**Hand-over after the customer visit: plug-in server power supply**

The customer builds rack servers with two supplies side by side. Either must carry the whole server alone, so that staff can change the other while it runs. A dead unit must not pull down its neighbour. They need 300,000 a year.

**Power**
- In: 100 to 240 V AC, by C13 cord (IEC 60320). Plug bodies are up to 29 x 20 mm.
- Out: 12 V within 5%, 800 W, plus 12 V standby at 2 A.
- Ride through a 10 ms mains dropout at full load.
- At least 92% efficient at 230 V.
- IEC 62368-1: mains at least 2.5 mm from earthed metal and 5 mm from the output, or insulated.

**Bay (fixed)**
- 68.5 mm wide, 41 mm high, 195 mm from mouth to connector floor.
- The connector takes a board edge 51 mm wide, 1.6 mm thick and 10 mm deep. Its centre is 35 mm from the unit's left side and 5.6 mm above the bay floor.
- The right wall has an opening 2.5 mm deep, 35 to 40 mm above the floor. Its front edge, 189.5 mm from the connector floor, holds the unit in.
- A floor tab against upside-down fitting is 3 mm wide and 3 mm high, 50 mm from the unit's left side, and lies 10 to 17 mm from the connector floor.

**Use**
- Swapped from the aisle with one hand and no tools. Thumb force is 20 N at most, and pull up to 150 N.
- It must not come out while the cord is in. The cord may be tugged with 50 N.
- Nothing may stand more than 35 mm out of the bay. Mass is 1.1 kg at most.
- A light shows that it is working.
- The server blows no air through it. Air comes from the server side at up to 35 °C and leaves to the aisle, at most 20 K warmer.

The maker is a power-supply house with its own press shop. It has no welding and no plating line.

**Design reasoning**

## What the bay and the load ask

Directions are as seen from the aisle: left, right, and back towards the connector.

- **Current.** 800 / 12 = 67 A out. At 100 V the losses are about 85 W, so the input is (800 + 85) / 100 = 8.9 A. Standby load and power factor bring it to 9.4 A, within the inlet's 10 A.
- **Air.** For a 15 K rise, 85 / (1.2 x 15) = 4.7 l/s, or 10 CFM.
- **Dropout.** 850 W for 10 ms is 8.5 J. A 470 uF capacitor at 400 V then falls to √(400² − 2 x 8.5 / 0.00047) = 352 V, or to 339 V if the capacitor is 20% under its rating, and the converter must still regulate there.
- **Pull.** 150 N on the grip, 75 N on each side of it.

## Fitting a 40 mm fan and a mains inlet into 68 x 41

| Choice | Taken | Rejected, and why |
|---|---|---|
| Fan's place | aisle end | Connector end: a 40 mm fan fills the height through which the board must run out |
| Case round the fan | floor and cover open there | Closed: 40 + 2 x 0.8 = 41.6 mm, over the bay's 41 |
| Inlet | on its side, flange 23 wide | Flat: 31 + 40 = 71 mm, over 68.5 |
| Bulk capacitor, 30 x 35 | lying, top at 36.1 | Upright: 5.6 + 35 = 40.6 mm, cover's underside at 38.2 |
| Grip | fixed, 30.3 out | Folding: adds pivots to save length that the 35 mm limit does not ask for |
| Latch | one sprung strip | Lever, pin and coil spring: three pieces to do the same |
| Case sheet | steel 0.8 | Aluminium: saves about 170 g that the mass limit does not need, with weaker threads in drawn collars |

The case is 68 x 39 x 185 mm. The fan's guard stands 0.6 proud above and below. Four dimples, 0.8 high, keep it off the bay floor, so the total height is 40.4.

## A case that carries the pull without welds

The base is the floor and the left wall; the cover is the top and the right wall. The metal from under the fan folds up as a partition between fan and inlet. Partition and left wall run forward through the front as two ears, and the handle screws to these. The pull therefore runs edge-on into sheet.

Each ear takes 75 N. Ahead of the screw at least 0.7 mm of metal remains at the sunk face, so shear is at most 75 / (2 x 0.7 x 0.8) = 67 MPa. DX51D, with a tensile strength of at least 270 MPa, bears about 0.58 x 270 = 157 in shear. The partition's foot sees 75 x 19 / (0.8 x 27.6² / 6) = 14 MPa. A claw of the cover sits in a notch in its top and steadies it.

The handle's bar is 9 deep and 5.6 thick, pocketed. Taken as simply supported, it sees 150 x 38.3 / 4 = 1,440 Nmm on about 58 mm³, or 25 MPa, which is low for glass-filled nylon: PA6-GF30 bears about 100 even when moist.

A rib in the cover's right wall keys into the front panel's flange and shares the cord's tug with the front screw.

## A latch that the cord locks

A stainless strip, 1 mm thick, is riveted inside the right wall. Its 10 mm wide leaf is the spring. A flat blade carries the catch, which stands 2.4 mm out. With the unit hard against the bay's left wall, 1.9 mm still holds.

The thumb pushes the cap left. The end of the panel's slot stops the swing at 3.6°:
- the cap moves 74 x sin 3.6° = 4.6 mm;
- the catch draws in about 0.3 mm below the wall's face.

A finger hangs from the latch beside the inlet, 0.1 mm from a plug 20 mm wide. With such a plug in, the latch cannot swing far enough to let go. The finger ends 4 mm below the inlet's axis, as a low plug would slip under one that ended above it.

## Power path and its heat

A boost stage feeds the 400 V capacitor, and a half bridge drives a 16:1 resonant transformer: 400 / 2 / 16 = 12.5 V. Diodes at the output would lose 67 x 0.5 = 33 W, nearly half of the 70 W that 92% allows, so MOSFETs rectify. More MOSFETs in series with the output block current from the neighbour. A small flyback gives standby.

The bridge, three MOSFETs and the boost diode lose 15 + 3 x 5 + 3 = 33 W into a finned sink. An open lane on the left leads air from the grille through its fins to the fan. Transformer and capacitor fill the right. The output rectifiers, under the board, press on a thermal pad on the floor.

Solder joints end 2.0 mm above the floor, and the sink, which is live, stops 2.0 mm under the cover. Both are short of 2.5, so a liner goes under the board and a film inside the cover.

The main board itself runs out as the card edge. A tab on its side stands in a slot of the right wall and backs the board screws against the plugging force.

## Pieces and how they are made at 300,000 a year

| Piece | Material | Process | What it asks of the shape |
|---|---|---|---|
| Base, cover, grille | galvanised steel DX51D, 0.8 | progressive die, precoated coil | one thickness, 0.8 inside radius, drawn collars for threads |
| Front panel | same | blanked, pressed, then pierced | shallow disc; windows cut after forming |
| Latch | stainless 304, half-hard, 1.0 | progressive die, tumbled | inside radius 1 |
| Thumb cap | PC-ABS V0 | moulded over the latch | side core for the studded face |
| Handle | PA6-GF30 V0 | moulded | even walls, 1° draft, side cores at the feet |
| Liner, two films | PC V0 | steel-rule die; liner folded warm | simple outlines |
| Thermal pad | filled silicone, 2.5 | steel-rule die | plain oblong |
| Main and control boards | FR4, 1.6 | etched, drilled, routed | wide copper for 67 A |
| Heat sink | aluminium 6063-T6 | extruded, sawn, drilled | one section |

Precoated coil and rivets suit a shop without plating or welding.

**Bought:** fan 40 x 28 (24 CFM free), C14 snap-in inlet, 3 mm green lamp and holder, flare-in standoffs, tubular rivets, screws, magnetics, capacitors and semiconductors.

## Order of assembly

1. Set the standoffs in the base, rivet on the front panel, and screw the handle to the ears.
2. Snap in the inlet, its leads already soldered, and the lamp holder. Lay in liner, thermal pad and bumpers.
3. Build the sink with its devices and the control board with its header. Solder both and the large parts to the main board.
4. Solder the mains leads to the board while it is held over the base. Screw it down, then fix the earth lug and the lamp.
5. Lower in the fan, screw it on rubber washers, and close its underside with film.
6. Fit film, latch and grille to the cover. Hook the cover in from the right and drive four flush screws.

## Check against the brief

| Target | Verdict |
|---|---|
| Bay 68.5 x 41 | met: 68 x 40.4; only the catch goes further, into its opening |
| Connector, retaining edge, floor tab | met: board edge 51 x 1.6 x 10 at the given place; catch 0.5 behind the edge; slot 4 wide, 8 long |
| 35 mm out of the bay | met: 30.3 |
| 1.1 kg | met: 910 g |
| 12 V within 5%, 800 W; standby 2 A | to be tested from 100 to 240 V in; standby is laid out for 2.5 A |
| A dead unit does not load its neighbour | to be tested, also while one is drawn and plugged in with the other at 800 W |
| 10 ms dropout | missed until a high-ripple capacitor of 470 uF in 30 x 35 is confirmed; then to be tested, down to 339 V |
| 92% at 230 V | to be tested; estimate 94% |
| Air at most 20 K warmer | to be tested; an estimated 6.5 l/s gives 85 / (1.2 x 6.5) = 11 K |
| Mains spacings | to be tested on the finished copper |
| 150 N pull | met by calculation in handle, ears and partition; to be tested on the catch, which takes the same pull while latched |
| 50 N on the cord | to be tested |
| One hand, no tools | no tools: met, by thumb cap and fixed grip; one hand: to be tried, with the cap 10 mm beside a grip 33 wide inside |
| Thumb force 20 N | to be tested; estimate 10 N |
| Locked while the cord is in | met for a 29 x 20 plug; to be tested for one 16 wide and 24 tall, which leaves 0.55 mm of the catch; missed for very slim ones |
| Light | lamp fitted and wired to the board; to be tested that it lights only while the 12 V is up |
| 300,000 a year | dies and moulds are chosen for it; their output and the assembly time are still to be worked out |

**Weak spots**

- A plug 16 mm wide leaves the finger 2.1 mm of room. With the unit hard left, 2.4 − 0.5 − 43 x 2.1 / 67 = 0.55 mm of the catch still holds; a catch 2 mm out would keep only 0.15. The catch's corner is rounded by 0.5, so just 0.55 − 0.5 = 0.05 mm of that is flat, and a hard pull may force it past the edge. A plug narrower than about 15 mm beside the finger lets go. One that meets the finger only near the inlet's axis also twists the latch, which draws the catch in an estimated 0.7 mm more, so it must be about 17 mm wide. With slimmer plugs the unit can be drawn out with its mains on. A stop for these has still to be worked out, and the model does not have it. Before release the lock must be tested on the slimmest C13 plug.
- At the latch's first rivet only 5.9 mm of width remains: 10 x 77 / (5.9 / 6) = 780 MPa, over the strip's yield of 760. The rivet's flange clamps the leaf there and should share the moment, but the leaf must still be widened at its rivets before release: 12 mm would give 10 x 77 / (7.9 / 6) = 585 MPa. The model has 10. The wider leaf then needs a life test.
- At 100 V the boost choke reaches an estimated 112 °C, and the bulk capacitor's ripple makes its life shortest. It must be a high-ripple grade; whether one holds 470 uF in 30 x 35 is still to be checked, as a longer can has no room. Until then this need is missed: the model's capacitor has no confirmed grade.

design.py (build123d, millimetres) builds the pieces and their assembly, and ends with product, the parts list, where each made piece names the folder of its shop programs. Its other words: bodies: what moves as one, the first standing still; joins: how the copies of a body hold; joints: a tree, each at 0 in the pose drawn; flexible: thin and springy; stops: copies that meet at the end of a range; cables: drawn only; order: each copy with the way it comes from, and how far; show: about six seconds of the product at work; part_of: the larger machine; in_place: wound, tied or threaded where it sits; limbs: a latch, tab or flap that bends as part of its piece; yearly: how many are made in a year; spec: the ratings, loads, sizes and flows of such a product; tools: tool points with their payload. Part 1 of 2:

FILE: design.py
"""Hot-plug 800 W server power supply. x runs across, y from the handle to the fingers, z up from the case's underside."""
from math import cos, radians, sin, tan

from build123d import *

# Case
WIDTH, LENGTH, HEIGHT = 68, 185, 39
T, R = 0.8, 0.8  # sheet and inside bend radius
BEND = T + R
GAP = 0.1  # between nested walls
RELIEF = 0.9
MID_Z = HEIGHT / 2
INNER_X = WIDTH - T - GAP  # outside of the flanges that stand behind the right wall
WALL_TOP = HEIGHT - T
SILL_TOP = 3.8  # the floor's right flange
HOOK_YS, HOOK_W, HOOK_X = (27.5, 98, 171), 8, 65.2
LIP_Z, LIP_NOTCH = 30.5, (35.5, 35)  # the cover's left flange: its lower edge, and the y and z to which it is cut back over the fan's leads
SCREW_Z, FRONT_SCREW_Y = 33.1, 3.9
FRONT_PILOT = 2.1  # the front screw draws its own collar, three threads long, out of the panel's flange
REAR_Y, REAR_RIVET_ZS = 180.3, (15.7, 31.2)
LEFT_SCREW_YS = (40, 110, REAR_Y)
M3, M3_CLEAR, COLLAR_H = 3, 3.4, 1
SINK_D, SINK_CONE = 5.4, 120  # countersinks of the flush screws
RIVET_D, RIVET_BORE, RIVET_HOLE, RIVET_HEAD = 4, 3.2, 4.1, 4.9
RIVET_SINK = (RIVET_HEAD, RIVET_HOLE, 90)
PANEL_LEG, PANEL_RIVET_Y, PANEL_RIVET_ZS = 12, 8, (8, 34)
NOTCH_Y, NOTCH_X = (5.5, 14.5), 66  # the catch stands out here
RIB_AT, RIB = (7.5, 16.3), dict(l=15, w=3, r=1.4, h=1)  # keys the right wall to the panel's flange against the cord's pull
RECESS_AT, RECESS = (128, 32.8), dict(l=22, w=6.8, r=0.4, h=0.3)
BEAD_Y, BEAD = 179, dict(l=52, w=1.6, r=0.7, h=0.5)
GRILLE_Z, GRILLE_LEG = (7, HEIGHT - BEND - GAP), 9
VENT, VENT_R, VENT_PITCH, VENTS = 4.8, 0.5, 5.8, (10, 5)
LIFT, DIMPLE_D, DIMPLES = 0.8, 2, [(10, 34), (34, 34)]  # the unit rides on dimples, which lift the fan over the bay's lip
DIMPLES += [(16, 172), (52, 172)]  # these keep the card edge level
BAY_KEY_X, BAY_KEY = 50, (4, 8)  # slot for a tab of the bay's floor; upside down, the cover butts on that tab

# Fan and guard
FAN, FAN_DEPTH, FAN_PITCH, FAN_X = 40, 28, 32, 21.9  # seat of a standard 40 mm fan
FAN_BORE, FAN_HUB, FAN_FLANGE, FAN_PILOT, FAN_CLEAR = 38.4, 22, 3, 3.5, 4.2
FAN_LIP, FAN_BAY, GUARD_OVER = 2, (42.6, 30), 0.6  # floor and cover are open round the fan, and its guard stands proud of both
FAN_PAD_D, FAN_PAD_T = 7, 0.5  # rubber pads keep the fan off the bend of the panel's flange
FAN_Y, FILM = T + FAN_PAD_T, 0.125
WIRE, WIRE_COLOURS = 1.1, ("red", "black", "yellow", "blue")  # supply, return, speed signal, speed control
WIRE_WAY, WIRE_Z = 1.6, (7, 11.5)  # the leads' channel in the frame, and its height over the axis
WINDOW_D, WINDOW_FLATS, DISC_D = 39.4, (36, 36.6), 21.4
DOME_D, DOME_H = 31, 2
SPOKE, SPOKE_W = [(12.1, 18), (11.3, 10.7), (9.2, 3)], 1.3
WASHER_D, WASHER_T, SQUEEZE = 8.5, 1.5, 0.3  # each screw's head sinks a fifth into its rubber washer

# Handle
HANDLE_W, HANDLE_OUT, HANDLE_T, ARM, BAR, HANDLE_CHAMFER = 2 * FAN_X, 30.3, 5.6, 5.5, 9, 3
FOOT_L, FOOT_H, FOOT_LAND = 9.3, 12, 2.3
HANDLE_WALL, HANDLE_WEB, HANDLE_PILOT, DRAFT = 1.4, 1.6, 2.5, 1
EAR_L, EAR_H, EAR_SCREW, EAR_SINK = 7.7, 8.4, 4.4, (5.2, RIVET_HOLE, 90)
EAR_PLAY = 0.25
PARTITION_TOP = WALL_TOP - 0.3  # between fan and inlet; it carries the right ear
CLAW_Y, CLAW_X, CLAW_Z, CLAW_PLAY = (14, 24), 45.6, 34.8, 0.2  # the cover holds the partition's top against pull and push

# Inlet (IEC 60320 C14, on its side) and lamp
INLET_X, INLET_Z = 55.4, 15.5
INLET_FLANGE, INLET_CUT, INLET_DEPTH = (23, 31, 2.5), (20, 27.6), 17
INLET_GRIP = 1  # its barbs are those for a 1 mm panel, which clear the bend beside the cut-out
C14_RECESS, C14_DEPTH, C14_PIN = (16.3, 24.25), 17, (4, 2)
C14_PINS = [(-2, 7, 12), (-2, -7, 12), (2, 0, 15)]  # across, up, length: live, neutral, earth
TAG_L, TAG_T, SHRINK_L, SHRINK_T = 5, 0.8, 7, 0.4  # solder tags and their sleeves
LEAD = 2.4  # mains leads of 1 mm2
LAMP_AT, LAMP_HOLE, LAMP_BEZEL = (48.2, 34.8), 4.4, 6.2

# Latch
LATCH_T, LATCH_R, LATCH_TOP = 1, 1, 37.4
LATCH_X = (56.3, 66)
STEP_Y, STEP, STEP_ANGLE = -2.1, 3.4, 75
STEP_RUN = STEP / tan(radians(STEP_ANGLE))
TONGUE_Z = LATCH_TOP - LATCH_T / 2 - STEP
CATCH_Y, CATCH_OUT = (6, 14), 2.4
FINGER_X, FINGER_Y, FINGER_Z = 66.5, (-17.3, -10.7), INLET_Z - 4  # passes a C13 plug whose body is 20 x 29 at most, and meets a low one too
LEAF_Y, LEAF_W, LEAF_Z, LEAF_RIVET_YS = (17.7, 23, 68), 10, 29.6, (53, 63)
JOGGLE_Y, JOGGLE, PRELOAD = (43, 47), 1, 1  # the free leaf stands one degree further out
PIVOT, SWING = (WIDTH - T - LATCH_T / 2, 50), 3.6  # the leaf's root, before its first rivet
SLOT_X = PIVOT[0] - (PIVOT[0] - LATCH_X[0]) / cos(radians(SWING)) - PIVOT[1] * tan(radians(SWING))  # ends the swing
SLOT_Z = LATCH_TOP - LATCH_T - 0.4
CAP_X, CAP_Y, CAP_T, CAP_FACE = (54, 63), (-30.3, -17.7), 4.4, 6
STUD_D, STUD_H, STUD_PITCH, STUDS = 1, 0.35, (1.7, 1.8), (7, 3)

# Boards, sink and insulation
BOARD_T, BOARD_Z, BOARD_X, BOARD_Y = 1.6, 4, (2, 65.5), (30.5, 184)
DECK = BOARD_Z + BOARD_T
EDGE_X, EDGE_OUT = (9.5, 60.5), 10
KEY_Y = (177.2, 181.2)  # a tab of the board stands in the right wall, and backs its screws against the mating force
BARRIER_Y = 141.4  # between the mains side and the output
POSTS = [(5.6, 47.5), (40.3, 59.5), (24.9, BARRIER_Y), (7.5, 180), (61, 180)]
POST_D, POST_HOLE = 5.6, 4.2
POST_SINK = (5, POST_HOLE, 90)
EARTH_POST, LUG_TURN, LUG_T = (60, 26.3), 165, 0.6  # tightening turns the lug against the board's edge, away from the tags
BUMPERS, BUMPER_D = [(12, 106), (60, 105)], 8  # under the board, halfway between its posts
LINER_T, LINER_END, LINER_TOPS, LINER_NOTCH = 0.25, 152, (30, 35), (70, 23.5)  # the notch clears the latch
COVER_FILM_X, COVER_FILM_Y = (3, 65), (30, 150)
PAD_X, PAD_Y, PAD_T = (30, 64), (155, 162.5), 2.5  # thermal pad between the rectifiers and the floor
# The air's open lane runs on the left, from the grille through the fins to the fan; transformer and bulk capacitor fill the right
FIN_X, SPINE_X, SINK_Y = (9, 35), (23.5, 27.5), (56.5, 123.5)
FIN_T, FIN_PITCH, FINS, SCREW_GAP = 1, 3, (4, 5, 3), 3.2  # fins under and over the screws' gap, and over the devices
SINK_FOOT_X, SINK_FOOT_Z = (21.5, 25.5), 5  # set back from the devices' leads and pads
TAP_DEPTH = 8
DEVICE_Z, PEG_D, PEG_DEPTH, PEG_YS = 16, 2, 5, (75.5, 118.7)
BRIDGE_Y, DIODE_Y, MOSFET_YS = 68, 96, (85, 107, 118)
BRIDGE_T, TAB_T, SPRING_T = 3.5, 2.6, 0.4
CARD_X, CARD_Y, CARD_L, CARD_H = 2.6, 90, 38.4, 24
HEADER_OFF, HEADER_Z, HEADER_YS = 3.2, 3.5, [1.5 + 2 * k for k in (*range(14), 16, 17)]
FAN_PLUG, LAMP_PADS, MAINS_PADS = (26.3, 153.5), [(21.8, 150), (21.8, 152.5)], [(63.2, 34.2), (62.5, 50.5)]
LEAD_L = BOARD_T + 1.2
FILTER_CHOKE, BOOST_CHOKE = (23, 8, 12.6), (29, 10, 15)  # outside, bore and width, as wound
CAN_D, CAN_L, CAN_Z = 30, 35, 15.5  # the bulk capacitor lies on a bed of silicone, with 5 free before its vent
# Fan and lamp leads cross the mains side in sleeves, glued to a filter choke and to the capacitor's shoulder: x and z from each
SLEEVE = 3.4
ON_CHOKE = [(x, FILTER_CHOKE[0] + 0.7 + SLEEVE / 2) for x in (-2, 2)]
ON_CAN = [(r * cos(radians(a)), CAN_Z + r * sin(radians(a))) for a in (135, 122) for r in [(CAN_D + SLEEVE) / 2 + 0.2]]
POWER_X = 47.2  # axis of the output stage
# Large parts: where they stand on the board, their leads from there, the leads' diameter
LARGE = {
    "Filter choke": ([(42.2, 43), (16.9, 43)], [(4, -7.5), (-4, -7.5), (4, 7.5), (-4, 7.5)], 1.1),
    "Boost choke": ([(54, 69.6)], [(0, -7), (0, 7)], 1.1),
    "Bulk capacitor": ([(50.8, 106.5)], [(5, -19.3), (-5, -19.3)], 1.1),
    "Transformer": ([(POWER_X, 142.2)], [(6, -10.5), (-6, -10.5)], 1.1),
    "Output choke": ([(POWER_X, 168.8)], [], 0),
    "Standby transformer": ([(9.3, BARRIER_Y)], [(5.2, -6), (1, -6), (-3.2, -6), (-5.4, -6), (3.5, 6), (-3.5, 6)], 0.6),
    "Bridge": ([(SPINE_X[1], BRIDGE_Y)], [(2.3, 5.08 * k) for k in (-1.5, -0.5, 0.5, 1.5)], 1.1),
    "MOSFET": ([(SPINE_X[1], y) for y in MOSFET_YS], [(2.7, -2.54), (6.5, 0), (2.7, 2.54)], 0.8),
    "Boost diode": ([(SPINE_X[1], DIODE_Y)], [(2.7, -2.54), (2.7, 2.54)], 0.8),
    "Sink thermistor": ([(SPINE_X[1] + BRIDGE_T, BRIDGE_Y)], [(3.6, -1), (3.6, 1)], 0.5),
    "Header": ([(CARD_X + HEADER_OFF, CARD_Y)], [(0, y) for y in HEADER_YS], 0.5),
    "Sink peg": ([(sum(SINK_FOOT_X) / 2, y) for y in PEG_YS], [(0, 0)], PEG_D),
}
LEAD_PLAY, MAINS_HOLE = 0.3, 1.6
FOILS = {"Transformer": [(-10, 10.3), (0, 10.3), (10, 10.3)], "Output choke": [(0, -3), (0, 3)]}  # flat copper legs
FOIL, FOIL_SLOT = (5.2, 1.2), (6.8, 1.6)

LOW = (Align.CENTER, Align.CENTER, Align.MIN)
HIGH = (Align.CENTER, Align.CENTER, Align.MAX)


def front(y):
    """Sketch plane with x and z, facing the handle."""
    return Plane.XZ.offset(-y)


def block(xs, ys, zs):
    return Solid.make_box(xs[1] - xs[0], ys[1] - ys[0], zs[1] - zs[0], Plane((xs[0], ys[0], zs[0])))


def about(middle, size):
    return middle - size / 2, middle + size / 2


def folded(plane, middle_line, depth, t=T, r=R):
    """Sheet of thickness t, bent along a line through its middle."""
    with BuildPart() as sheet:
        with BuildSketch(plane):
            with BuildLine():
                FilletPolyline(*middle_line, radius=r + t / 2)
            trace(line_width=t)
        extrude(amount=depth)
    return sheet.part


def mound(plane, h, l=0, w=0, r=0, d=0):
    """One side of an emboss: a flat top, oblong or round, on walls at 45 degrees."""
    with BuildPart() as form:
        with BuildSketch(plane):
            Circle(d / 2 + h) if d else RectangleRounded(l + 2 * h, w + 2 * h, r + h)
        extrude(amount=h, taper=45)
    return form.part


def countersink(plane, d=SINK_D, hole=M3_CLEAR, cone=SINK_CONE):
    with BuildPart() as cut:
        with Locations(plane):
            Cone(hole / 2, d / 2, (d - hole) / 2 / tan(radians(cone / 2)), align=HIGH)
            Cylinder(hole / 2, T, align=HIGH)
    return cut.part


def collared(part, planes):
    """Draws a tapped M3 collar out of the sheet at each plane."""
    with BuildPart() as drawn:
        add(part)
        with Locations(*planes):
            Cylinder((M3 + T) / 2, COLLAR_H, align=LOW)
            Cylinder(M3 / 2, 2 * max(T, COLLAR_H), mode=Mode.SUBTRACT)
    return drawn.part


def embossed(part, embosses):
    for plane, sizes in embosses:
        part = part + mound(plane, **sizes) - mound(plane.offset(-T), **sizes)
    return part


def underside(x, y):
    return Plane((x, y, 0), x_dir=(1, 0, 0), z_dir=(0, 0, -1))


def side(x, y, z, way):
    """A plane on a side wall that faces right (1) or left (-1), with its x upright."""
    return Plane((x, y, z), x_dir=(0, 0, 1), z_dir=(way, 0, 0))


# Forms in the sheet, each on the face that it rises from or is sunk into
DOME_PLANE = Plane((FAN_X, 0, MID_Z), x_dir=(1, 0, 0), z_dir=(0, -1, 0))
EAR_SINKS = [side(0, -EAR_SCREW, MID_Z, -1), side(HANDLE_W, -EAR_SCREW, MID_Z, 1)]
WALL_SINKS = [side(0, y, SCREW_Z, -1) for y in LEFT_SCREW_YS]
COVER_SINK = side(WIDTH, FRONT_SCREW_Y, SCREW_Z, 1)
LATCH_RIVETS = [side(WIDTH, y, LEAF_Z, 1) for y in LEAF_RIVET_YS]
REAR_RIVETS = [side(WIDTH, REAR_Y, z, 1) for z in REAR_RIVET_ZS]
PANEL_RIVETS = [side(0, PANEL_RIVET_Y, z, -1) for z in PANEL_RIVET_ZS]
POST_SINKS = [underside(x, y) for x, y in [*POSTS, EARTH_POST]]
BASE_EMBOSSES = [(underside(x, y), dict(d=DIMPLE_D, h=LIFT)) for x, y in DIMPLES]
BASE_SINKS = [(WALL_SINKS, (SINK_D, M3_CLEAR, SINK_CONE)), (PANEL_RIVETS, RIVET_SINK), (EAR_SINKS, EAR_SINK), (POST_SINKS, POST_SINK)]
LIP_COLLARS = [side(2 * T + GAP, y, SCREW_Z, 1) for y in LEFT_SCREW_YS[:-1]]
GRILLE_COLLAR = side(3 * T + GAP, REAR_Y, SCREW_Z, 1)
COVER_EMBOSSES = [(side(WIDTH - T, *RIB_AT, -1), RIB),
                  (Plane((WIDTH - T, *RECESS_AT), x_dir=(0, 1, 0), z_dir=(-1, 0, 0)), RECESS),
                  (Plane((WIDTH / 2, BEAD_Y, WALL_TOP), x_dir=(1, 0, 0), z_dir=(0, 0, -1)), BEAD)]
FAN_HOLES = [(FAN_X + i * FAN_PITCH / 2, MID_Z + k * FAN_PITCH / 2) for k in (1, -1) for i in (-1, 1)]


def guard_windows():
    """Four windows between the disc and its swept spokes, about the fan's axis."""
    with BuildSketch() as spoke:
        with BuildLine():
            FilletPolyline(*SPOKE, radius=8)
        trace(line_width=SPOKE_W)
    with BuildSketch() as windows:
        Circle(WINDOW_D / 2)
        Rectangle(*WINDOW_FLATS, mode=Mode.INTERSECT)
        Circle(DISC_D / 2, mode=Mode.SUBTRACT)
        with PolarLocations(0, 4):
            add(spoke.sketch, mode=Mode.SUBTRACT)
        offset(amount=-0.6)
        offset(amount=0.6)  # rounds the corners
    return windows.sketch


def make_base(forms=True):
    """Floor between the left wall and a low sill, with windows for the cover's hooks. The metal from under the fan
    stands up as a partition; it and the left wall run out into the handle's ears, which take a pull edge-on."""
    start, partition = T + GAP, HANDLE_W - T / 2
    root, end = partition + BEND, FAN_BAY[1] - 1.5
    with BuildPart() as base:
        add(folded(front(LENGTH), [(T / 2, WALL_TOP), (T / 2, T / 2), (INNER_X - T / 2, T / 2), (INNER_X - T / 2, SILL_TOP)], LENGTH - start))
        with BuildSketch():
            with Locations((FAN_LIP, FAN_BAY[1])):
                RectangleRounded(root - FAN_LIP, 2 * FAN_BAY[1], 0.5, align=(Align.MIN, Align.MAX))
            with Locations((BAY_KEY_X, LENGTH)):
                RectangleRounded(BAY_KEY[0], 2 * BAY_KEY[1], 0.5)
        extrude(amount=T, mode=Mode.SUBTRACT)
        add(folded(front(end), [(root, T / 2), (partition, T / 2), (partition, PARTITION_TOP)], end - start))
        add([block(about(x, T), (-EAR_L, start), about(MID_Z, EAR_H)) for x in (T / 2, partition)])
        fillet(base.edges().filter_by(Axis.X).group_by(Axis.Y)[0], 1.5)
        add([block((HOOK_X - 1, WIDTH), about(y, HOOK_W + 0.6), (0, BEND)) for y in HOOK_YS], mode=Mode.SUBTRACT)
        add(block(about(partition, T), (CLAW_Y[0] - CLAW_PLAY, CLAW_Y[1] + CLAW_PLAY), (CLAW_Z - 0.4, HEIGHT)), mode=Mode.SUBTRACT)
        add(block((INNER_X - BEND - 0.2, WIDTH), (0, PANEL_LEG + 0.4), (0, SILL_TOP)), mode=Mode.SUBTRACT)  # for the panel's flange
        if forms:
            add([countersink(plane, *sizes) for planes, sizes in BASE_SINKS for plane in planes], mode=Mode.SUBTRACT)
    return embossed(base.part, BASE_EMBOSSES) if forms else base.part


def panel_form(dome=DOME_H):
    """The front panel as pressed, before its windows and side holes are pierced."""
    left, right = 1.5 * T + BEND, INNER_X - T / 2 - BEND
    low, high, fan_side = -GUARD_OVER, HEIGHT + GUARD_OVER, FAN_X + FAN / 2
    with BuildPart() as panel:
        with BuildSketch(front(T)):
            Polygon((left, low), (fan_side, low), (fan_side, 0), (right, 0), (right, SLOT_Z), (SLOT_X, SLOT_Z), (SLOT_X, WALL_TOP),
                    (fan_side, WALL_TOP), (fan_side, high), (left, high), align=None)
            with Locations((HANDLE_W - T / 2, MID_Z)):
                RectangleRounded(T + 2 * EAR_PLAY, EAR_H + 2 * EAR_PLAY, 0.3, mode=Mode.SUBTRACT)
            with Locations(*FAN_HOLES):
                Circle(FAN_CLEAR / 2, mode=Mode.SUBTRACT)
            with Locations(LAMP_AT):
                Circle(LAMP_HOLE / 2, mode=Mode.SUBTRACT)
        extrude(amount=T)
        if dome:
            for plane, mode in ((DOME_PLANE, Mode.ADD), (DOME_PLANE.offset(-T), Mode.SUBTRACT)):
                with Locations(plane):
                    Cone(DOME_D / 2, DISC_D / 2, dome, align=LOW, mode=mode)
        # a flange inside each wall
        for root, x, (z0, z1) in ((left, left - BEND, (BEND + GAP, HEIGHT - BEND - GAP)), (right, right + BEND, (0, SLOT_Z))):
            add(folded(Plane.XY.offset(z0), [(root, T / 2), (x, T / 2), (x, PANEL_LEG)], z1 - z0))
        fillet(panel.edges().filter_by(Axis.X).group_by(Axis.Y)[-1], 1)
    return panel.part


def panel_windows():
    """The guard's windows and the inlet's cut-out, about the fan's axis."""
    with BuildSketch() as windows:
        add(guard_windows())
        with Locations((INLET_X - FAN_X, INLET_Z - MID_Z)):
            RectangleRounded(*INLET_CUT, 0.5)
    return windows.sketch


def rib_slot():
    """Takes the cover's rib; drawn with y and z."""
    with BuildSketch() as slot:
        with Locations(RIB_AT):
            RectangleRounded(RIB["w"] + 2 * RIB["h"] + GAP, RIB["l"] + 2 * RIB["h"] + 3 * GAP, RIB["r"] + RIB["h"])
    return slot.sketch


def make_front_panel():
    """Fan guard with a raised disc, and seats for inlet and lamp."""
    with BuildPart() as panel:
        add(panel_form())
        with BuildSketch(DOME_PLANE):
            add(panel_windows())
        extrude(amount=DOME_H + T, both=True, mode=Mode.SUBTRACT)
        with BuildSketch(Plane.YZ.offset(INNER_X - T)):
            add(rib_slot())
            with Locations((FRONT_SCREW_Y, SCREW_Z)):
                Circle(FRONT_PILOT / 2)
        extrude(amount=T, mode=Mode.SUBTRACT)
        with Locations(*PANEL_RIVETS):
            Cylinder(RIVET_HOLE / 2, 2 * T, align=HIGH, mode=Mode.SUBTRACT)
    return panel.part

def make_cover(forms=True):
    """Top and right wall. Three hooks reach under the base's sill, a claw through its partition, and a lip stands inside the left wall."""
    left, right, top, claw = T + GAP + T / 2, WIDTH - T / 2, HEIGHT - T / 2, FAN_BAY[0] + T / 2
    with BuildPart() as cover:
        add(folded(front(LENGTH), [(left, LIP_Z), (left, top), (right, top), (right, 0)], LENGTH))
        add(block((0, FAN_BAY[0]), (0, FAN_BAY[1]), (0, HEIGHT)), mode=Mode.SUBTRACT)
        add(block((0, left + T), (0, LIP_NOTCH[0]), (0, LIP_NOTCH[1])), mode=Mode.SUBTRACT)
        add(block((0, claw + BEND), (CLAW_Y[0] - RELIEF, CLAW_Y[1] + RELIEF), (0, HEIGHT)), mode=Mode.SUBTRACT)
        add(folded(front(CLAW_Y[1]), [(claw + BEND, top), (claw, top), (claw, CLAW_Z + T / 2), (CLAW_X, CLAW_Z + T / 2)], CLAW_Y[1] - CLAW_Y[0]))
        for y in HOOK_YS:
            add(block((WIDTH - T, WIDTH), about(y, HOOK_W + 2 * RELIEF), (0, BEND + T / 2)), mode=Mode.SUBTRACT)
            add(folded(front(y + HOOK_W / 2), [(right, BEND + T / 2), (right, T / 2), (HOOK_X, T / 2)], HOOK_W))
        add(block((NOTCH_X, WIDTH), NOTCH_Y, (SLOT_Z, HEIGHT)), mode=Mode.SUBTRACT)
        with BuildSketch(Plane.YZ.offset(WIDTH - T)):
            with Locations((sum(KEY_Y) / 2, BOARD_Z + BOARD_T / 2)):
                RectangleRounded(KEY_Y[1] - KEY_Y[0] + 0.8, BOARD_T + 0.8, 0.4)
        extrude(amount=T, mode=Mode.SUBTRACT)
        with Locations(side(left, REAR_Y, SCREW_Z, 1)):
            Cylinder(M3_CLEAR / 2, T, mode=Mode.SUBTRACT)
        if forms:
            add(countersink(COVER_SINK), mode=Mode.SUBTRACT)
            add([countersink(plane, *RIVET_SINK) for plane in LATCH_RIVETS + REAR_RIVETS], mode=Mode.SUBTRACT)
    return collared(embossed(cover.part, COVER_EMBOSSES), LIP_COLLARS) if forms else cover.part


def make_grille(forms=True):
    """Air inlet at the rear; the board passes under it."""
    left, right, rear = 2 * T + GAP + T / 2, WIDTH - T - T / 2, LENGTH - T / 2
    with BuildPart() as vent:
        Box(VENT, VENT, T, align=LOW)
        fillet(vent.edges().filter_by(Axis.Z), VENT_R)
    with BuildPart() as grille:
        add(folded(Plane.XY.offset(GRILLE_Z[0]), [(left, LENGTH - GRILLE_LEG), (left, rear), (right, rear), (right, LENGTH - GRILLE_LEG)], GRILLE_Z[1] - GRILLE_Z[0]))
        fillet(grille.edges().filter_by(Axis.X).group_by(Axis.Y)[0], 1)
        with Locations(front(LENGTH)), Locations(((left + right) / 2, sum(GRILLE_Z) / 2)), GridLocations(VENT_PITCH, VENT_PITCH, *VENTS):
            add(vent.part, mode=Mode.SUBTRACT)
        with Locations(*REAR_RIVETS):
            Cylinder(RIVET_HOLE / 2, 2 * T, align=HIGH, mode=Mode.SUBTRACT)
    return collared(grille.part, [GRILLE_COLLAR]) if forms else grille.part


def make_latch():
    """A leaf riveted inside the right wall carries a flat blade with the catch, a step, the cord finger and the cap's tongue."""
    t, (x0, x1), wall = LATCH_T, LATCH_X, WIDTH - T
    leaf_x, upper = wall - JOGGLE - t / 2, LATCH_TOP - t / 2
    leaf_root, finger_root, relief = leaf_x - t / 2 - LATCH_R - t / 2, FINGER_X - t - LATCH_R - t / 2, 1.5
    step_end, tongue = STEP_Y - 2.4, (CAP_X[0] + 1.6, CAP_X[1] - 1.8)
    with BuildPart() as latch:
        # blade; its heel, behind the ramp, rests on the wall
        with BuildSketch(Plane.XY.offset(LATCH_TOP - t)) as blade:
            Polygon((x0, 1), (x1, 1), (x1, CATCH_Y[0]), (WIDTH + CATCH_OUT, CATCH_Y[0]), (WIDTH + CATCH_OUT, CATCH_Y[0] + 1.2), (wall, CATCH_Y[1]),
                    (wall, LEAF_Y[0] - relief), (leaf_root, LEAF_Y[0] - relief), (leaf_root, LEAF_Y[1]), (x0, LEAF_Y[1]), align=None)
            fillet(blade.vertices().filter_by(lambda v: v.Y > 1 and (v.X, v.Y) != (leaf_root, LEAF_Y[1])), 0.5)
        extrude(amount=t)
        add(folded(Plane.YZ.offset(x0), [(1, upper), (STEP_Y + STEP_RUN / 2, upper), (STEP_Y - STEP_RUN / 2, TONGUE_Z), (step_end, TONGUE_Z)], x1 - x0, t, LATCH_R))
        # lower plate and tongue; the cap is keyed through the hole
        with BuildSketch(Plane.XY.offset(TONGUE_Z - t / 2)) as plate:
            Polygon((x0, step_end), (x0, FINGER_Y[1] + 2), (tongue[0], FINGER_Y[1]), (tongue[0], CAP_Y[0] + 2), (tongue[1], CAP_Y[0] + 2), (tongue[1], FINGER_Y[0]),
                    (finger_root, FINGER_Y[0]), (finger_root, FINGER_Y[1] + 2), (x1, step_end - 1.5), (x1, step_end), align=None)
            fillet(plate.vertices().filter_by(lambda v: v.Y < step_end - 1 and (v.X, v.Y) != (finger_root, FINGER_Y[0])), 0.8)
            with Locations((sum(tongue) / 2, sum(CAP_Y) / 2)):
                Circle(1.2, mode=Mode.SUBTRACT)
        extrude(amount=t)
        # the finger meets a plug in the inlet, so the latch stays shut while a cord is in
        add(folded(front(FINGER_Y[1]), [(finger_root, TONGUE_Z), (FINGER_X - t / 2, TONGUE_Z), (FINGER_X - t / 2, FINGER_Z)],
                   FINGER_Y[1] - FINGER_Y[0], t, LATCH_R))
        fillet(latch.edges().filter_by(Axis.X).group_by(Axis.Z)[0], 2.5)
        # leaf, joggled out to the wall at its rivets
        add(folded(front(LEAF_Y[1]), [(leaf_root, upper), (leaf_x, upper), (leaf_x, LEAF_Z + LEAF_W / 2)], LEAF_Y[1] - LEAF_Y[0], t, LATCH_R))
        add(folded(Plane.XY.offset(LEAF_Z - LEAF_W / 2), [(leaf_x, LEAF_Y[0]), (leaf_x, JOGGLE_Y[0]), (wall - t / 2, JOGGLE_Y[1]), (wall - t / 2, LEAF_Y[2])],
                   LEAF_W, t, LATCH_R))
        fillet(latch.edges().filter_by(Axis.X).group_by(Axis.Y)[-1], 2)
        fillet(latch.edges().filter_by(Axis.X).filter_by_position(Axis.Y, LEAF_Y[0] - 0.1, LEAF_Y[0] + 0.1).sort_by(Axis.Z)[0], 4)
        with Locations(*LATCH_RIVETS):
            Cylinder(RIVET_HOLE / 2, T + t, align=HIGH, mode=Mode.SUBTRACT)
    return latch.part


def make_thumb_cap():
    """Moulded over the latch's tongue, flared to a studded face for the thumb."""
    (x0, x1), (y0, y1), body, face = CAP_X, CAP_Y, CAP_T / 2, CAP_FACE / 2
    with BuildPart() as cap:
        with BuildSketch(Plane.XY.offset(TONGUE_Z)) as plan:
            with Locations((x0, y0)):
                Rectangle(x1 - x0, y1 - y0, align=Align.MIN)
            chamfer(plan.vertices().group_by(Axis.X)[0], 1.2)
        extrude(amount=face, both=True, taper=DRAFT)
        with BuildSketch(front(y1)):
            with Locations((0, TONGUE_Z)):
                Polygon((x0, -body), (x1 - 2.6, -body), (x1 - 1.2, -face), (x1, -face), (x1, face),
                        (x1 - 1.2, face), (x1 - 2.6, body), (x0, body), align=None)
        extrude(amount=y1 - y0, mode=Mode.INTERSECT)
        with BuildSketch(Plane.XY.offset(TONGUE_Z + body)):
            with Locations((x0 + 4, (y0 + y1) / 2)):
                RectangleRounded(3.5, 8, 0.3)
        extrude(amount=face - body, taper=5)
        with Locations(Plane((x1 - 0.1, (y0 + y1) / 2, TONGUE_Z), x_dir=(0, 1, 0), z_dir=(1, 0, 0))), GridLocations(*STUD_PITCH, *STUDS):
            Cone(STUD_D / 2, STUD_D / 4, STUD_H + 0.1, align=LOW)
        add(make_latch(), mode=Mode.SUBTRACT)
    return cap.part


def handle_pilot():
    with BuildPart() as pin:
        with Locations(side(HANDLE_W / 2, -EAR_SCREW, 0, 1)):
            Cylinder(HANDLE_PILOT / 2, ARM, align=HIGH)
            Cone(HANDLE_PILOT / 2, EAR_SINK[0] / 2, (EAR_SINK[0] - HANDLE_PILOT) / 2, align=HIGH)
    return pin.part


def make_handle():
    """Origin between the feet, on the panel. Pocketed from both faces to an even wall."""
    w, inner, wall, half = HANDLE_W / 2, HANDLE_W / 2 - ARM, HANDLE_WALL, HANDLE_T / 2
    bar, tip = -HANDLE_OUT + BAR, -HANDLE_OUT
    with BuildPart() as handle:
        # upper right quarter
        with BuildSketch() as plan:
            Polygon((-w, 0), (-w, tip), (w, tip), (w, 0), (inner, 0), (inner, bar), (-inner, bar), (-inner, 0), align=None)
            chamfer(plan.vertices().group_by(Axis.Y)[0], HANDLE_CHAMFER)
            fillet(plan.vertices().filter_by(lambda v: v.Y < 0), 1.2)
        extrude(amount=FOOT_H / 2, taper=DRAFT)
        with BuildSketch(Plane.XZ):
            Polygon((0, 0), (w, 0), (w, FOOT_H / 2), (w - FOOT_LAND, FOOT_H / 2), (inner, half), (0, half), align=None)
        extrude(amount=HANDLE_OUT, mode=Mode.INTERSECT)
        with BuildSketch(Plane.YZ):
            Polygon((tip, half), (-FOOT_L, half), (-FOOT_L + 0.5, FOOT_H / 2), (tip, FOOT_H / 2), align=None)
        extrude(amount=w, mode=Mode.SUBTRACT)
        with BuildSketch(Plane.XY.offset(half)) as pockets:
            a, b, c = inner + wall, w - wall, tip + wall
            Polygon((a, -FOOT_L - wall), (a, bar - 0.4), (b, bar - 3.1), (b, -FOOT_L - wall), align=None)
            Polygon((inner - 5, bar - wall), (inner - 5, c), (b - 2.2, c), (b, c + 2.2), (b, bar - 4.9), (inner + 0.6, bar - wall), align=None)
            fillet(pockets.vertices(), 0.4)
            with Locations((0, (bar + tip) / 2)), GridLocations(0, (BAR - wall) / 2, 1, 2):
                RectangleRounded(2 * (inner - 5 - wall), (BAR - 3 * wall) / 2, 0.4)
        extrude(amount=HANDLE_WEB / 2 - half, taper=DRAFT, mode=Mode.SUBTRACT)
        # seat of the ear, and the screw's pilot
        add(block((w - T, w), (-EAR_L - EAR_PLAY, 0), (0, EAR_H / 2 + EAR_PLAY)), mode=Mode.SUBTRACT)
        add(handle_pilot(), mode=Mode.SUBTRACT)
        mirror(about=Plane.YZ)
        mirror(about=Plane.XY)
    return handle.part


def make_liner():
    """Insulating film under the board and up both walls."""
    left, right, floor = T + LINER_T / 2, INNER_X - T - LINER_T / 2, T + LINER_T / 2
    with BuildPart() as liner:
        add(folded(front(LINER_END), [(left, LINER_TOPS[0]), (left, floor), (right, floor), (right, LINER_TOPS[1])], LINER_END - FAN_BAY[1], LINER_T, R - LINER_T))
        add(block((right - T, WIDTH), (0, LINER_NOTCH[0]), (LINER_NOTCH[1], HEIGHT)), mode=Mode.SUBTRACT)
        with Locations(*[(x, y) for x, y in POSTS if y < LINER_END]):
            Cylinder(POST_D / 2 + 0.3, BOARD_Z, align=LOW, mode=Mode.SUBTRACT)
    return liner.part


def make_fan_film():
    """Closes the floor under the fan."""
    with BuildPart() as film:
        with BuildSketch():
            RectangleRounded(FAN - 2, FAN_DEPTH, 0.5)
        extrude(amount=FILM)
    return film.part


def make_cover_film():
    """Insulates the cover from the mains side."""
    with BuildPart() as film:
        add(block(COVER_FILM_X, COVER_FILM_Y, (0, LINER_T)))
        fillet(film.edges().filter_by(Axis.Z), 1)
    return film.part


def make_thermal_pad():
    """Gap filler; the rectifiers sink 0.3 into it."""
    with BuildPart() as pad:
        add(block(PAD_X, PAD_Y, (0, PAD_T)))
        fillet(pad.edges().filter_by(Axis.Z), 1)
    return pad.part


def sink_section():
    """Foot, spine and fins, seen along the air; z from the board. The devices' screws run out into a wider gap."""
    (x0, x1), (f0, f1), first = SPINE_X, SINK_FOOT_X, (SCREW_GAP + FIN_T) / 2
    levels = sorted(DEVICE_Z + way * (first + k * FIN_PITCH) for way, count in ((-1, FINS[0]), (1, FINS[1])) for k in range(count))
    top = levels[-1] + FIN_T / 2
    with BuildSketch() as section:
        Polygon((f0, 0), (f1, 0), (f1, SINK_FOOT_Z - (x1 - f1)), (x1, SINK_FOOT_Z), (x1, top), (x0, top), (x0, levels[1]), (f0, levels[1]), align=None)
        for start, end, heights in ((FIN_X[0], x0, levels), (x1, FIN_X[1], levels[-FINS[2]:])):
            with Locations(*[(start, z) for z in heights]):
                Rectangle(end - start, FIN_T, align=(Align.MIN, Align.CENTER))
        fillet(section.vertices(), 0.45)
    return section.sketch


DEVICE_YS = (BRIDGE_Y, DIODE_Y, *MOSFET_YS)


def make_heat_sink():
    with BuildPart() as sink:
        with BuildSketch(front(SINK_Y[1])):
            add(sink_section())
        extrude(amount=SINK_Y[1] - SINK_Y[0])
        with Locations(*[side(SPINE_X[1], y, DEVICE_Z, 1) for y in DEVICE_YS]):
            Cylinder(M3 / 2, TAP_DEPTH, align=HIGH, mode=Mode.SUBTRACT)
        with Locations(*LARGE["Sink peg"][0]):
            Cylinder(PEG_D / 2, PEG_DEPTH + 1, align=LOW, mode=Mode.SUBTRACT)
    return sink.part


def board_outline():
    (x0, x1), (y0, y1), (e0, e1), tip = BOARD_X, BOARD_Y, EDGE_X, LENGTH + EDGE_OUT
    with BuildSketch() as outline:
        Polygon((x0, y0), (x1, y0), (x1, KEY_Y[0]), (WIDTH - GAP, KEY_Y[0]), (WIDTH - GAP, KEY_Y[1]), (x1, KEY_Y[1]), (x1, y1),
                (e1, y1), (e1, tip), (e0, tip), (e0, y1), (x0, y1), align=None)
        chamfer(outline.vertices().group_by(Axis.Y)[-1], 1)
        fillet(outline.vertices().filter_by(lambda v: v.Y <= y1), 0.6)
    return outline.sketch


def make_main_board():
    with BuildPart() as board:
        with BuildSketch():
            add(board_outline())
            with Locations(*POSTS):
                Circle(1.6, mode=Mode.SUBTRACT)
            with Locations(*MAINS_PADS):
                Circle(MAINS_HOLE / 2, mode=Mode.SUBTRACT)
            for name, (places, leads, d) in LARGE.items():
                if leads:
                    with Locations(*places), Locations(*leads):
                        Circle((d + LEAD_PLAY) / 2, mode=Mode.SUBTRACT)
                if name in FOILS:
                    with Locations(*places), Locations(*FOILS[name]):
                        SlotOverall(*FOIL_SLOT, mode=Mode.SUBTRACT)
        extrude(amount=BOARD_T)
    return board.part


def card_outline():
    with BuildSketch() as outline:
        Rectangle(CARD_L, CARD_H, align=Align.MIN)
    return outline.sketch


def make_control_board():
    with BuildPart() as card:
        with BuildSketch():
            add(card_outline())
            with Locations(*[(y, HEADER_Z) for y in HEADER_YS]):
                Circle((LARGE["Header"][2] + LEAD_PLAY) / 2, mode=Mode.SUBTRACT)
        extrude(amount=BOARD_T)
    return card.part


# Bought units. Fan and inlet have their origin on their axis at the panel, and z toward the handle.

def make_fan_frame():
    with BuildPart() as frame:
        with BuildSketch():
            Circle(FAN_BORE / 2 + 1.5)
            Rectangle(FAN, FAN, mode=Mode.INTERSECT)
            with GridLocations(FAN_PITCH, FAN_PITCH, 2, 2):
                Circle(3)
        extrude(amount=-FAN_DEPTH)
        with BuildSketch(Plane.XY.offset(-FAN_FLANGE), Plane.XY.offset(-FAN_DEPTH)):
            RectangleRounded(FAN, FAN, 3.5)
        extrude(amount=FAN_FLANGE)
        Cylinder(FAN_BORE / 2, FAN_DEPTH, align=HIGH, mode=Mode.SUBTRACT)
        with GridLocations(FAN_PITCH, FAN_PITCH, 2, 2):
            Cylinder(FAN_PILOT / 2, FAN_DEPTH, align=HIGH, mode=Mode.SUBTRACT)
        # motor on four struts, and its bearing tube
        with BuildSketch():
            Circle(FAN_HUB / 2)
            with PolarLocations(0, 4):
                Polygon((8.6, 4), (9.8, 4), (12.4, 15.4), (11.2, 16), align=None)
        extrude(amount=-4)
        with Locations((0, 0, -4)):
            Cylinder(FAN_HUB / 2 + 0.3, 0.6, align=HIGH)  # rim of the motor's board
        Cylinder(4, FAN_DEPTH - 4, align=HIGH)
        # the leads' way across the face and back along the side
        with BuildSketch():
            Polygon((-FAN / 2, WIRE_Z[0]), (0, 0), (0, WIRE_Z[1]), (-FAN / 2, WIRE_Z[1]), align=None)
            Circle(FAN_HUB / 2, mode=Mode.SUBTRACT)
        extrude(amount=-WIRE_WAY, mode=Mode.SUBTRACT)
        add(block((-FAN / 2, WIRE_WAY - FAN / 2), WIRE_Z, (-FAN_DEPTH, 0)), mode=Mode.SUBTRACT)
    return frame.part


def make_fan_rotor():
    with BuildSketch() as vane:
        with Locations((FAN_HUB / 2 - 0.5, 0)):
            Rectangle((FAN_BORE - FAN_HUB) / 2, 1.1, align=(Align.MIN, Align.CENTER))
    blade = Solid.extrude_linear_with_rotation(vane.face(), (0, 0, 0), (0, 0, -18), -60)
    with BuildPart() as rotor:
        with Locations((0, 0, -5)):
            Cylinder(FAN_HUB / 2, FAN_DEPTH - 6, align=HIGH)
            Cylinder(4.05, FAN_DEPTH - 8.95, align=HIGH, mode=Mode.SUBTRACT)
        with Locations((0, 0, -7)), PolarLocations(0, 5, start_angle=26):
            add(blade)
    return rotor.part


def make_inlet():
    (w, h), (cut_w, cut_h), face = C14_RECESS, INLET_CUT, INLET_FLANGE[2]
    with BuildPart() as inlet:
        with BuildSketch():
            RectangleRounded(*INLET_FLANGE[:2], 1.2)
        extrude(amount=face)
        fillet(inlet.edges().group_by(Axis.Z)[-1], 0.4)
        with BuildSketch():
            RectangleRounded(cut_w - 0.2, cut_h - 0.2, 0.6)
        extrude(amount=-INLET_DEPTH)
        with BuildSketch(Plane.XZ):  # snap barbs on the long sides, where the panel is backed
            Polygon((cut_w / 2 - 1, -INLET_GRIP), (cut_w / 2 + 0.5, -INLET_GRIP), (cut_w / 2 - 1, -8), align=None)
            mirror(about=Plane.YZ)
        extrude(amount=8, both=True)
        with BuildSketch(Plane.XY.offset(face)) as recess:
            Rectangle(w, h)
            chamfer(recess.vertices().group_by(Axis.X)[-1], 4.6)
            fillet(recess.vertices(), 1.8)
        extrude(amount=-C14_DEPTH, mode=Mode.SUBTRACT)
        with Locations(*[(x, y, -INLET_DEPTH) for x, y, _ in C14_PINS]):
            Box(*C14_PIN, INLET_DEPTH, align=LOW, mode=Mode.SUBTRACT)
    return inlet.part


def make_inlet_pin(length):
    """Blade and solder tag; origin on the recess's floor."""
    back = INLET_DEPTH + INLET_FLANGE[2] - C14_DEPTH
    with BuildPart() as pin:
        with Locations((0, 0, -back)):
            Box(*C14_PIN, back + length, align=LOW)
            Box(C14_PIN[0], TAG_T, TAG_L, align=HIGH)
        chamfer(pin.edges().group_by(Axis.Z)[-1], 0.5)
    return pin.part


def make_tag_sleeve():
    """As shrunk over a tag and its lead; origin at the tag's root."""
    with BuildPart() as sleeve:
        with BuildSketch():
            SlotOverall(C14_PIN[0] + 3 * SHRINK_T, LEAD + 2 * SHRINK_T)
            Rectangle(C14_PIN[0] - GAP, TAG_T - GAP, mode=Mode.SUBTRACT)
        extrude(amount=-SHRINK_L)
        with Locations((0, 0, -TAG_L / 2)):
            Cylinder(LEAD / 2, SHRINK_L, align=HIGH, mode=Mode.SUBTRACT)
    return sleeve.part


def make_lamp_holder():
    """A slit sleeve: its barb snaps behind the panel, and its groove over the lamp's rim."""
    with BuildPart() as holder:
        Cone(LAMP_BEZEL / 2, LAMP_BEZEL / 2 - 0.4, 0.7, align=LOW)
        Cylinder(LAMP_HOLE / 2 - 0.05, 4.6, align=HIGH)
        with Locations((0, 0, -T)):
            Cone(LAMP_HOLE / 2 - 0.05, LAMP_HOLE / 2 + 0.3, 2, align=HIGH)
            Box(0.8, LAMP_BEZEL, 4, align=HIGH, mode=Mode.SUBTRACT)
        with Locations((0, 0, -3)):
            Cylinder(1.9, 1, align=HIGH, mode=Mode.SUBTRACT)
        Cylinder(1.55, 10, mode=Mode.SUBTRACT)
    return holder.part


def make_lamp():
    with BuildPart() as lamp:
        Cylinder(1.5, 5.16, align=LOW)
        fillet(lamp.edges().group_by(Axis.Z)[-1], 1.45)
        Cylinder(1.9, 1, align=LOW)
        with GridLocations(2.54, 0, 2, 1):
            Box(0.5, 0.5, 4, align=HIGH)
    return lamp.part

def cross_recess(top, size, depth):
    with BuildPart() as recess:
        with BuildSketch(Plane.XY.offset(top)):
            Rectangle(size, size / 4)
            Rectangle(size / 4, size)
        extrude(amount=-depth)
        with Locations((0, 0, top)):
            Cone(size / 6, size * 0.55, depth, align=HIGH, mode=Mode.INTERSECT)
    return recess.part


def make_pan_screw(d, length, head_d, head_h):
    with BuildPart() as screw:
        Cylinder(head_d / 2, head_h, align=LOW)
        fillet(screw.edges().group_by(Axis.Z)[-1], head_h / 2)
        Cylinder(d / 2, length, align=HIGH)
        add(cross_recess(head_h, head_d * 0.65, head_h * 0.7), mode=Mode.SUBTRACT)
    return screw.part


def make_flush_screw(length, head=SINK_D, cone=SINK_CONE):
    """3 mm, countersunk; origin on the head's top."""
    with BuildPart() as screw:
        Cone(M3 / 2, head / 2, (head - M3) / 2 / tan(radians(cone / 2)), align=HIGH)
        Cylinder(M3 / 2, length, align=HIGH)
        add(cross_recess(0, 2.8, 1.2), mode=Mode.SUBTRACT)
    return screw.part


def make_rivet(grip):
    """Tubular, as set; origin on its flush head."""
    with BuildPart() as rivet:
        Cone(RIVET_D / 2, RIVET_HEAD / 2, (RIVET_HEAD - RIVET_D) / 2, align=HIGH)
        Cylinder(RIVET_D / 2, grip, align=HIGH)
        with Locations((0, 0, -grip)):
            Cylinder(RIVET_D / 2 + 0.8, 0.4, align=HIGH)
        Cylinder(RIVET_BORE / 2, grip + 1, align=HIGH, mode=Mode.SUBTRACT)
    return rivet.part


def make_ring(outer, bore, t):
    with BuildPart() as ring:
        Cylinder(outer / 2, t, align=LOW)
        Cylinder(bore / 2, t, align=LOW, mode=Mode.SUBTRACT)
    return ring.part


def make_standoff():
    """As set: its knurled shoulder bites the floor, and its spigot is flared flush into the countersink below."""
    spigot, flare = POST_HOLE - GAP, POST_SINK[0]
    with BuildPart() as standoff:
        Cone(flare / 2, spigot / 2, (flare - spigot) / 2, align=LOW)
        Cylinder(spigot / 2, T, align=LOW)
        with Locations((0, 0, T)):
            Cylinder(POST_D / 2, BOARD_Z - T, align=LOW)
        Cylinder(M3 / 2, BOARD_Z, align=LOW, mode=Mode.SUBTRACT)
    return standoff.part


def make_lug():
    with BuildPart() as lug:
        add(make_ring(6, 3.2, LUG_T))
        add(block((2, 6), about(0, 3), (0, LUG_T)))
        add(block((5, 10), about(0, 3), (0, 2.6)))
    return lug.part


def make_sink_thermistor():
    """A bead potted in a ring lug, which hangs from the bridge's screw; its back at x = 0."""
    _, places, wire = LARGE["Sink thermistor"]
    low = DEVICE_Z - 10
    with BuildPart() as thermistor:
        add(side(0, 0, DEVICE_Z, 1).location * Rot(0, 0, 180) * make_lug())
        add([block((1, x + wire / 2), about(y, wire), (low - wire, low)) for x, y in places])
        add(leads("Sink thermistor", low - wire / 2))
    return thermistor.part


def make_bumper():
    with BuildPart() as bumper:
        Cone(BUMPER_D / 2, BUMPER_D / 2 - 0.5, 3, align=LOW)
    return bumper.part


def leads(name, top):
    """The leads of a large part, from its body down through the board."""
    _, places, d = LARGE[name]
    return ([Solid.make_cylinder(d / 2, top + LEAD_L, Plane((x, y, -LEAD_L))) for x, y in places]
            + [block(about(x, FOIL[0]), about(y, FOIL[1]), (-LEAD_L, top)) for x, y in FOILS.get(name, [])])


def make_choke(name, d, bore, w):
    """A wound toroid that stands edge-on to the air on a base plate."""
    with BuildPart() as choke:
        with Locations(side(0, 0, d / 2 + 0.5, 1)):
            Cylinder(d / 2, w)
            Cylinder(bore / 2, w, mode=Mode.SUBTRACT)
        fillet(choke.edges().filter_by(GeomType.CIRCLE), (d - bore) / 5)
        Box(w - 2, 18, 1.6, align=LOW)
        add(leads(name, 1))
    return choke.part


def make_bulk_capacitor():
    _, places, wire = LARGE["Bulk capacitor"]
    with BuildPart() as can:
        with Locations((0, 0, CAN_Z)):
            Cylinder(CAN_D / 2, CAN_L, rotation=(90, 0, 0))
        fillet(can.edges().filter_by(GeomType.CIRCLE), 1)
        add(leads("Bulk capacitor", CAN_Z + 1))
        add([block(about(x, 1.5), (y - wire, -CAN_L / 2), about(CAN_Z, 0.8)) for x, y in places])
    return can.part


def make_silicone(part, xs, length, zs, sleeves=()):
    """A bead against a part and round the sleeves on it, as cured."""
    with BuildPart() as bead:
        add(block(xs, about(0, length), zs))
        fillet(bead.edges().filter_by(Axis.Z), 1)
        add(part, mode=Mode.SUBTRACT)
        for x, z in sleeves:
            with Locations((x, 0, z)):
                Cylinder(SLEEVE / 2, length, rotation=(90, 0, 0), mode=Mode.SUBTRACT)
    return bead.part


def make_transformer(core=(35, 26, 23), winding=25, foot=2.5):
    with BuildPart() as transformer:
        Box(28, winding, foot, align=LOW)
        with Locations((0, 0, foot + core[2] / 2)):
            Box(*core)
            Box(winding + 1, core[1], core[2] - 9, mode=Mode.SUBTRACT)
            Cylinder(winding / 2, core[2] - 9)
        add(leads("Transformer", 1))
    return transformer.part


def make_output_choke():
    """One turn of flat copper through a gapped ferrite block."""
    with BuildPart() as choke:
        Box(11, 10, 10, align=LOW)
        add(leads("Output choke", 1))
    return choke.part


def make_standby_transformer():
    with BuildPart() as transformer:
        Box(13.4, 15, 2, align=LOW)
        Box(5, 16, 25, align=LOW)
        with Locations((0, 0, 4)):
            Box(12, 12, 18, align=LOW)
        add(leads("Standby transformer", 1))
    return transformer.part


def make_device(name, w, h, t, tab_t, top):
    """An insulated power package, its back on the sink at x = 0."""
    _, places, wire = LARGE[name]
    with BuildPart() as device:
        add(block((0, t), about(0, w), (top - h, DEVICE_Z - 3.3)))
        add(block((0, tab_t), about(0, w), (top - h, top)))
        with Locations(side(0, 0, DEVICE_Z, 1)):
            Cylinder(1.6, t, align=LOW, mode=Mode.SUBTRACT)
        add(leads(name, top - h + 0.5))
        add([block((t / 2, x + wire / 2), about(y, wire), about(top - h, 0.6)) for x, y in places if x > t])
    return device.part


def make_header():
    """Right-angle pins, 2 apart; two are left out before the high-side pair."""
    wire = LARGE["Header"][2]
    with BuildPart() as header:
        add(block((-1, 1), (HEADER_YS[0] - 1, HEADER_YS[-1] + 1), (0, 1.5)))
        add(leads("Header", HEADER_Z + wire))
        with Locations(*[side(0, y, HEADER_Z, -1) for y in HEADER_YS]):
            Cylinder(wire / 2 - 0.01, HEADER_OFF + 0.3, align=LOW)
    return header.part


def make_sink_peg():
    with BuildPart() as peg:
        add(leads("Sink peg", 0))
        Cylinder(PEG_D / 2 + 0.04, PEG_DEPTH, align=LOW)  # over the knurl
    return peg.part


CASE = Pos(0, 0, LIFT)  # the case stands on its dimples
FACING = Rot(90, 0, 0)


def at(x, y, z):
    return [x, y, z + LIFT]


def on(plane):
    return CASE * plane.location


def on_board(name):
    return [Pos(*at(x, y, DECK)) for x, y in LARGE[name][0]]


if __name__ == "__main__":
    fan, inlet, lamp = Pos(*at(FAN_X, FAN_Y, MID_Z)) * FACING, Pos(*at(INLET_X, 0, INLET_Z)) * FACING, Pos(*at(LAMP_AT[0], 0, LAMP_AT[1])) * FACING
    pins = [inlet * Pos(x, y, INLET_FLANGE[2] - C14_DEPTH) for x, y, _ in C14_PINS]
    fan_seats = [Pos(*at(x, 0, z)) * FACING for x, z in FAN_HOLES]
    earth = Pos(*at(*EARTH_POST, BOARD_Z))
    device_seats = [on(side(SPINE_X[1] + (BRIDGE_T + LUG_T if y == BRIDGE_Y else TAB_T), y, DECK + DEVICE_Z, 1)) for y in DEVICE_YS]
    short_screw, long_screw = make_pan_screw(M3, 5, 5.6, 2.4), make_pan_screw(M3, 10, 5.6, 2.4)
    can, filter_choke = make_bulk_capacitor(), make_choke("Filter choke", *FILTER_CHOKE)
    assembly = Compound(children=[
        CASE * make_base(),  # Base-1
        CASE * make_front_panel(),  # Front panel-1
        CASE * make_cover(),  # Cover-1
        CASE * make_grille(),  # Grille-1
        CASE * make_latch(),  # Latch-1
        CASE * make_thumb_cap(),  # Thumb cap-1
        Pos(*at(HANDLE_W / 2, 0, MID_Z)) * make_handle(),  # Handle-1
        CASE * make_liner(),  # Liner-1
        Pos(*at(FAN_X, FAN_Y + FAN_DEPTH / 2, MID_Z - FAN / 2 - FILM)) * make_fan_film(),  # Fan film-1
        Pos(*at(0, 0, WALL_TOP - LINER_T)) * make_cover_film(),  # Cover film-1
        Pos(*at(0, 0, T)) * make_thermal_pad(),  # Thermal pad-1
        *[Pos(*at(x, y, T + LINER_T)) * make_bumper() for x, y in BUMPERS],  # Bumper
        Pos(*at(0, 0, BOARD_Z)) * make_main_board(),  # Main board-1
        on(Plane.YZ.offset(CARD_X)) * Pos(CARD_Y, DECK) * make_control_board(),  # Control board-1
        Pos(*at(0, 0, DECK)) * make_heat_sink(),  # Heat sink-1
        fan * make_fan_frame(),  # Fan frame-1
        fan * make_fan_rotor(),  # Fan rotor-1
        inlet * make_inlet(),  # Inlet-1
        pins[0] * make_inlet_pin(C14_PINS[0][2]),  # Live pin-1
        pins[1] * make_inlet_pin(C14_PINS[1][2]),  # Neutral pin-1
        pins[2] * make_inlet_pin(C14_PINS[2][2]),  # Earth pin-1
        *[inlet * Pos(x, y, -INLET_DEPTH) * make_tag_sleeve() for x, y, _ in C14_PINS[:2]],  # Tag sleeve
        lamp * make_lamp_holder(),  # Lamp holder-1
        lamp * Pos(0, 0, -4) * make_lamp(),  # Status LED-1
        *[seat * Pos(0, 0, -FAN_Y) * make_ring(FAN_PAD_D, FAN_CLEAR, FAN_PAD_T) for seat in fan_seats],  # Fan pad
        *[seat * make_ring(WASHER_D, FAN_CLEAR, WASHER_T) for seat in fan_seats],  # Fan washer
        *[seat * Pos(0, 0, WASHER_T - SQUEEZE) * Rot(0, 0, 20) * make_pan_screw(4, 10, 6.8, 2.6) for seat in fan_seats],  # Fan screw
        *[on(plane) * make_flush_screw(7, EAR_SINK[0], 90) for plane in EAR_SINKS],  # Handle screw
        on(COVER_SINK) * make_flush_screw(4),  # Front screw-1
        *[on(plane) * make_flush_screw(4) for plane in WALL_SINKS],  # Case screw
        *[on(plane) * make_rivet(T + LATCH_T) for plane in LATCH_RIVETS],  # Latch rivet
        *[on(plane) * make_rivet(2 * T) for plane in PANEL_RIVETS + REAR_RIVETS],  # Case rivet
        *[Pos(*at(x, y, 0)) * make_standoff() for x, y in [*POSTS, EARTH_POST]],  # Standoff
        *[Pos(*at(x, y, DECK)) * short_screw for x, y in POSTS],  # Board screw
        earth * make_ring(6, 3.2, LUG_T),  # Toothed washer-1
        earth * Pos(0, 0, LUG_T) * Rot(0, 0, LUG_TURN) * make_lug(),  # Earth lug-1
        earth * Pos(0, 0, 2 * LUG_T) * short_screw,  # Earth screw-1
        *[place * filter_choke for place in on_board("Filter choke")],  # Filter choke
        *[place * make_choke("Boost choke", *BOOST_CHOKE) for place in on_board("Boost choke")],  # Boost choke
        *[place * can for place in on_board("Bulk capacitor")],  # Bulk capacitor
        *[place * make_silicone(can, about(0, 12), 24, (0, 3)) for place in on_board("Bulk capacitor")],  # Silicone bed
        *[place * make_silicone(can, (-14.5, -6), 8, (24, 32.1), ON_CAN) for place in on_board("Bulk capacitor")],  # Silicone dab
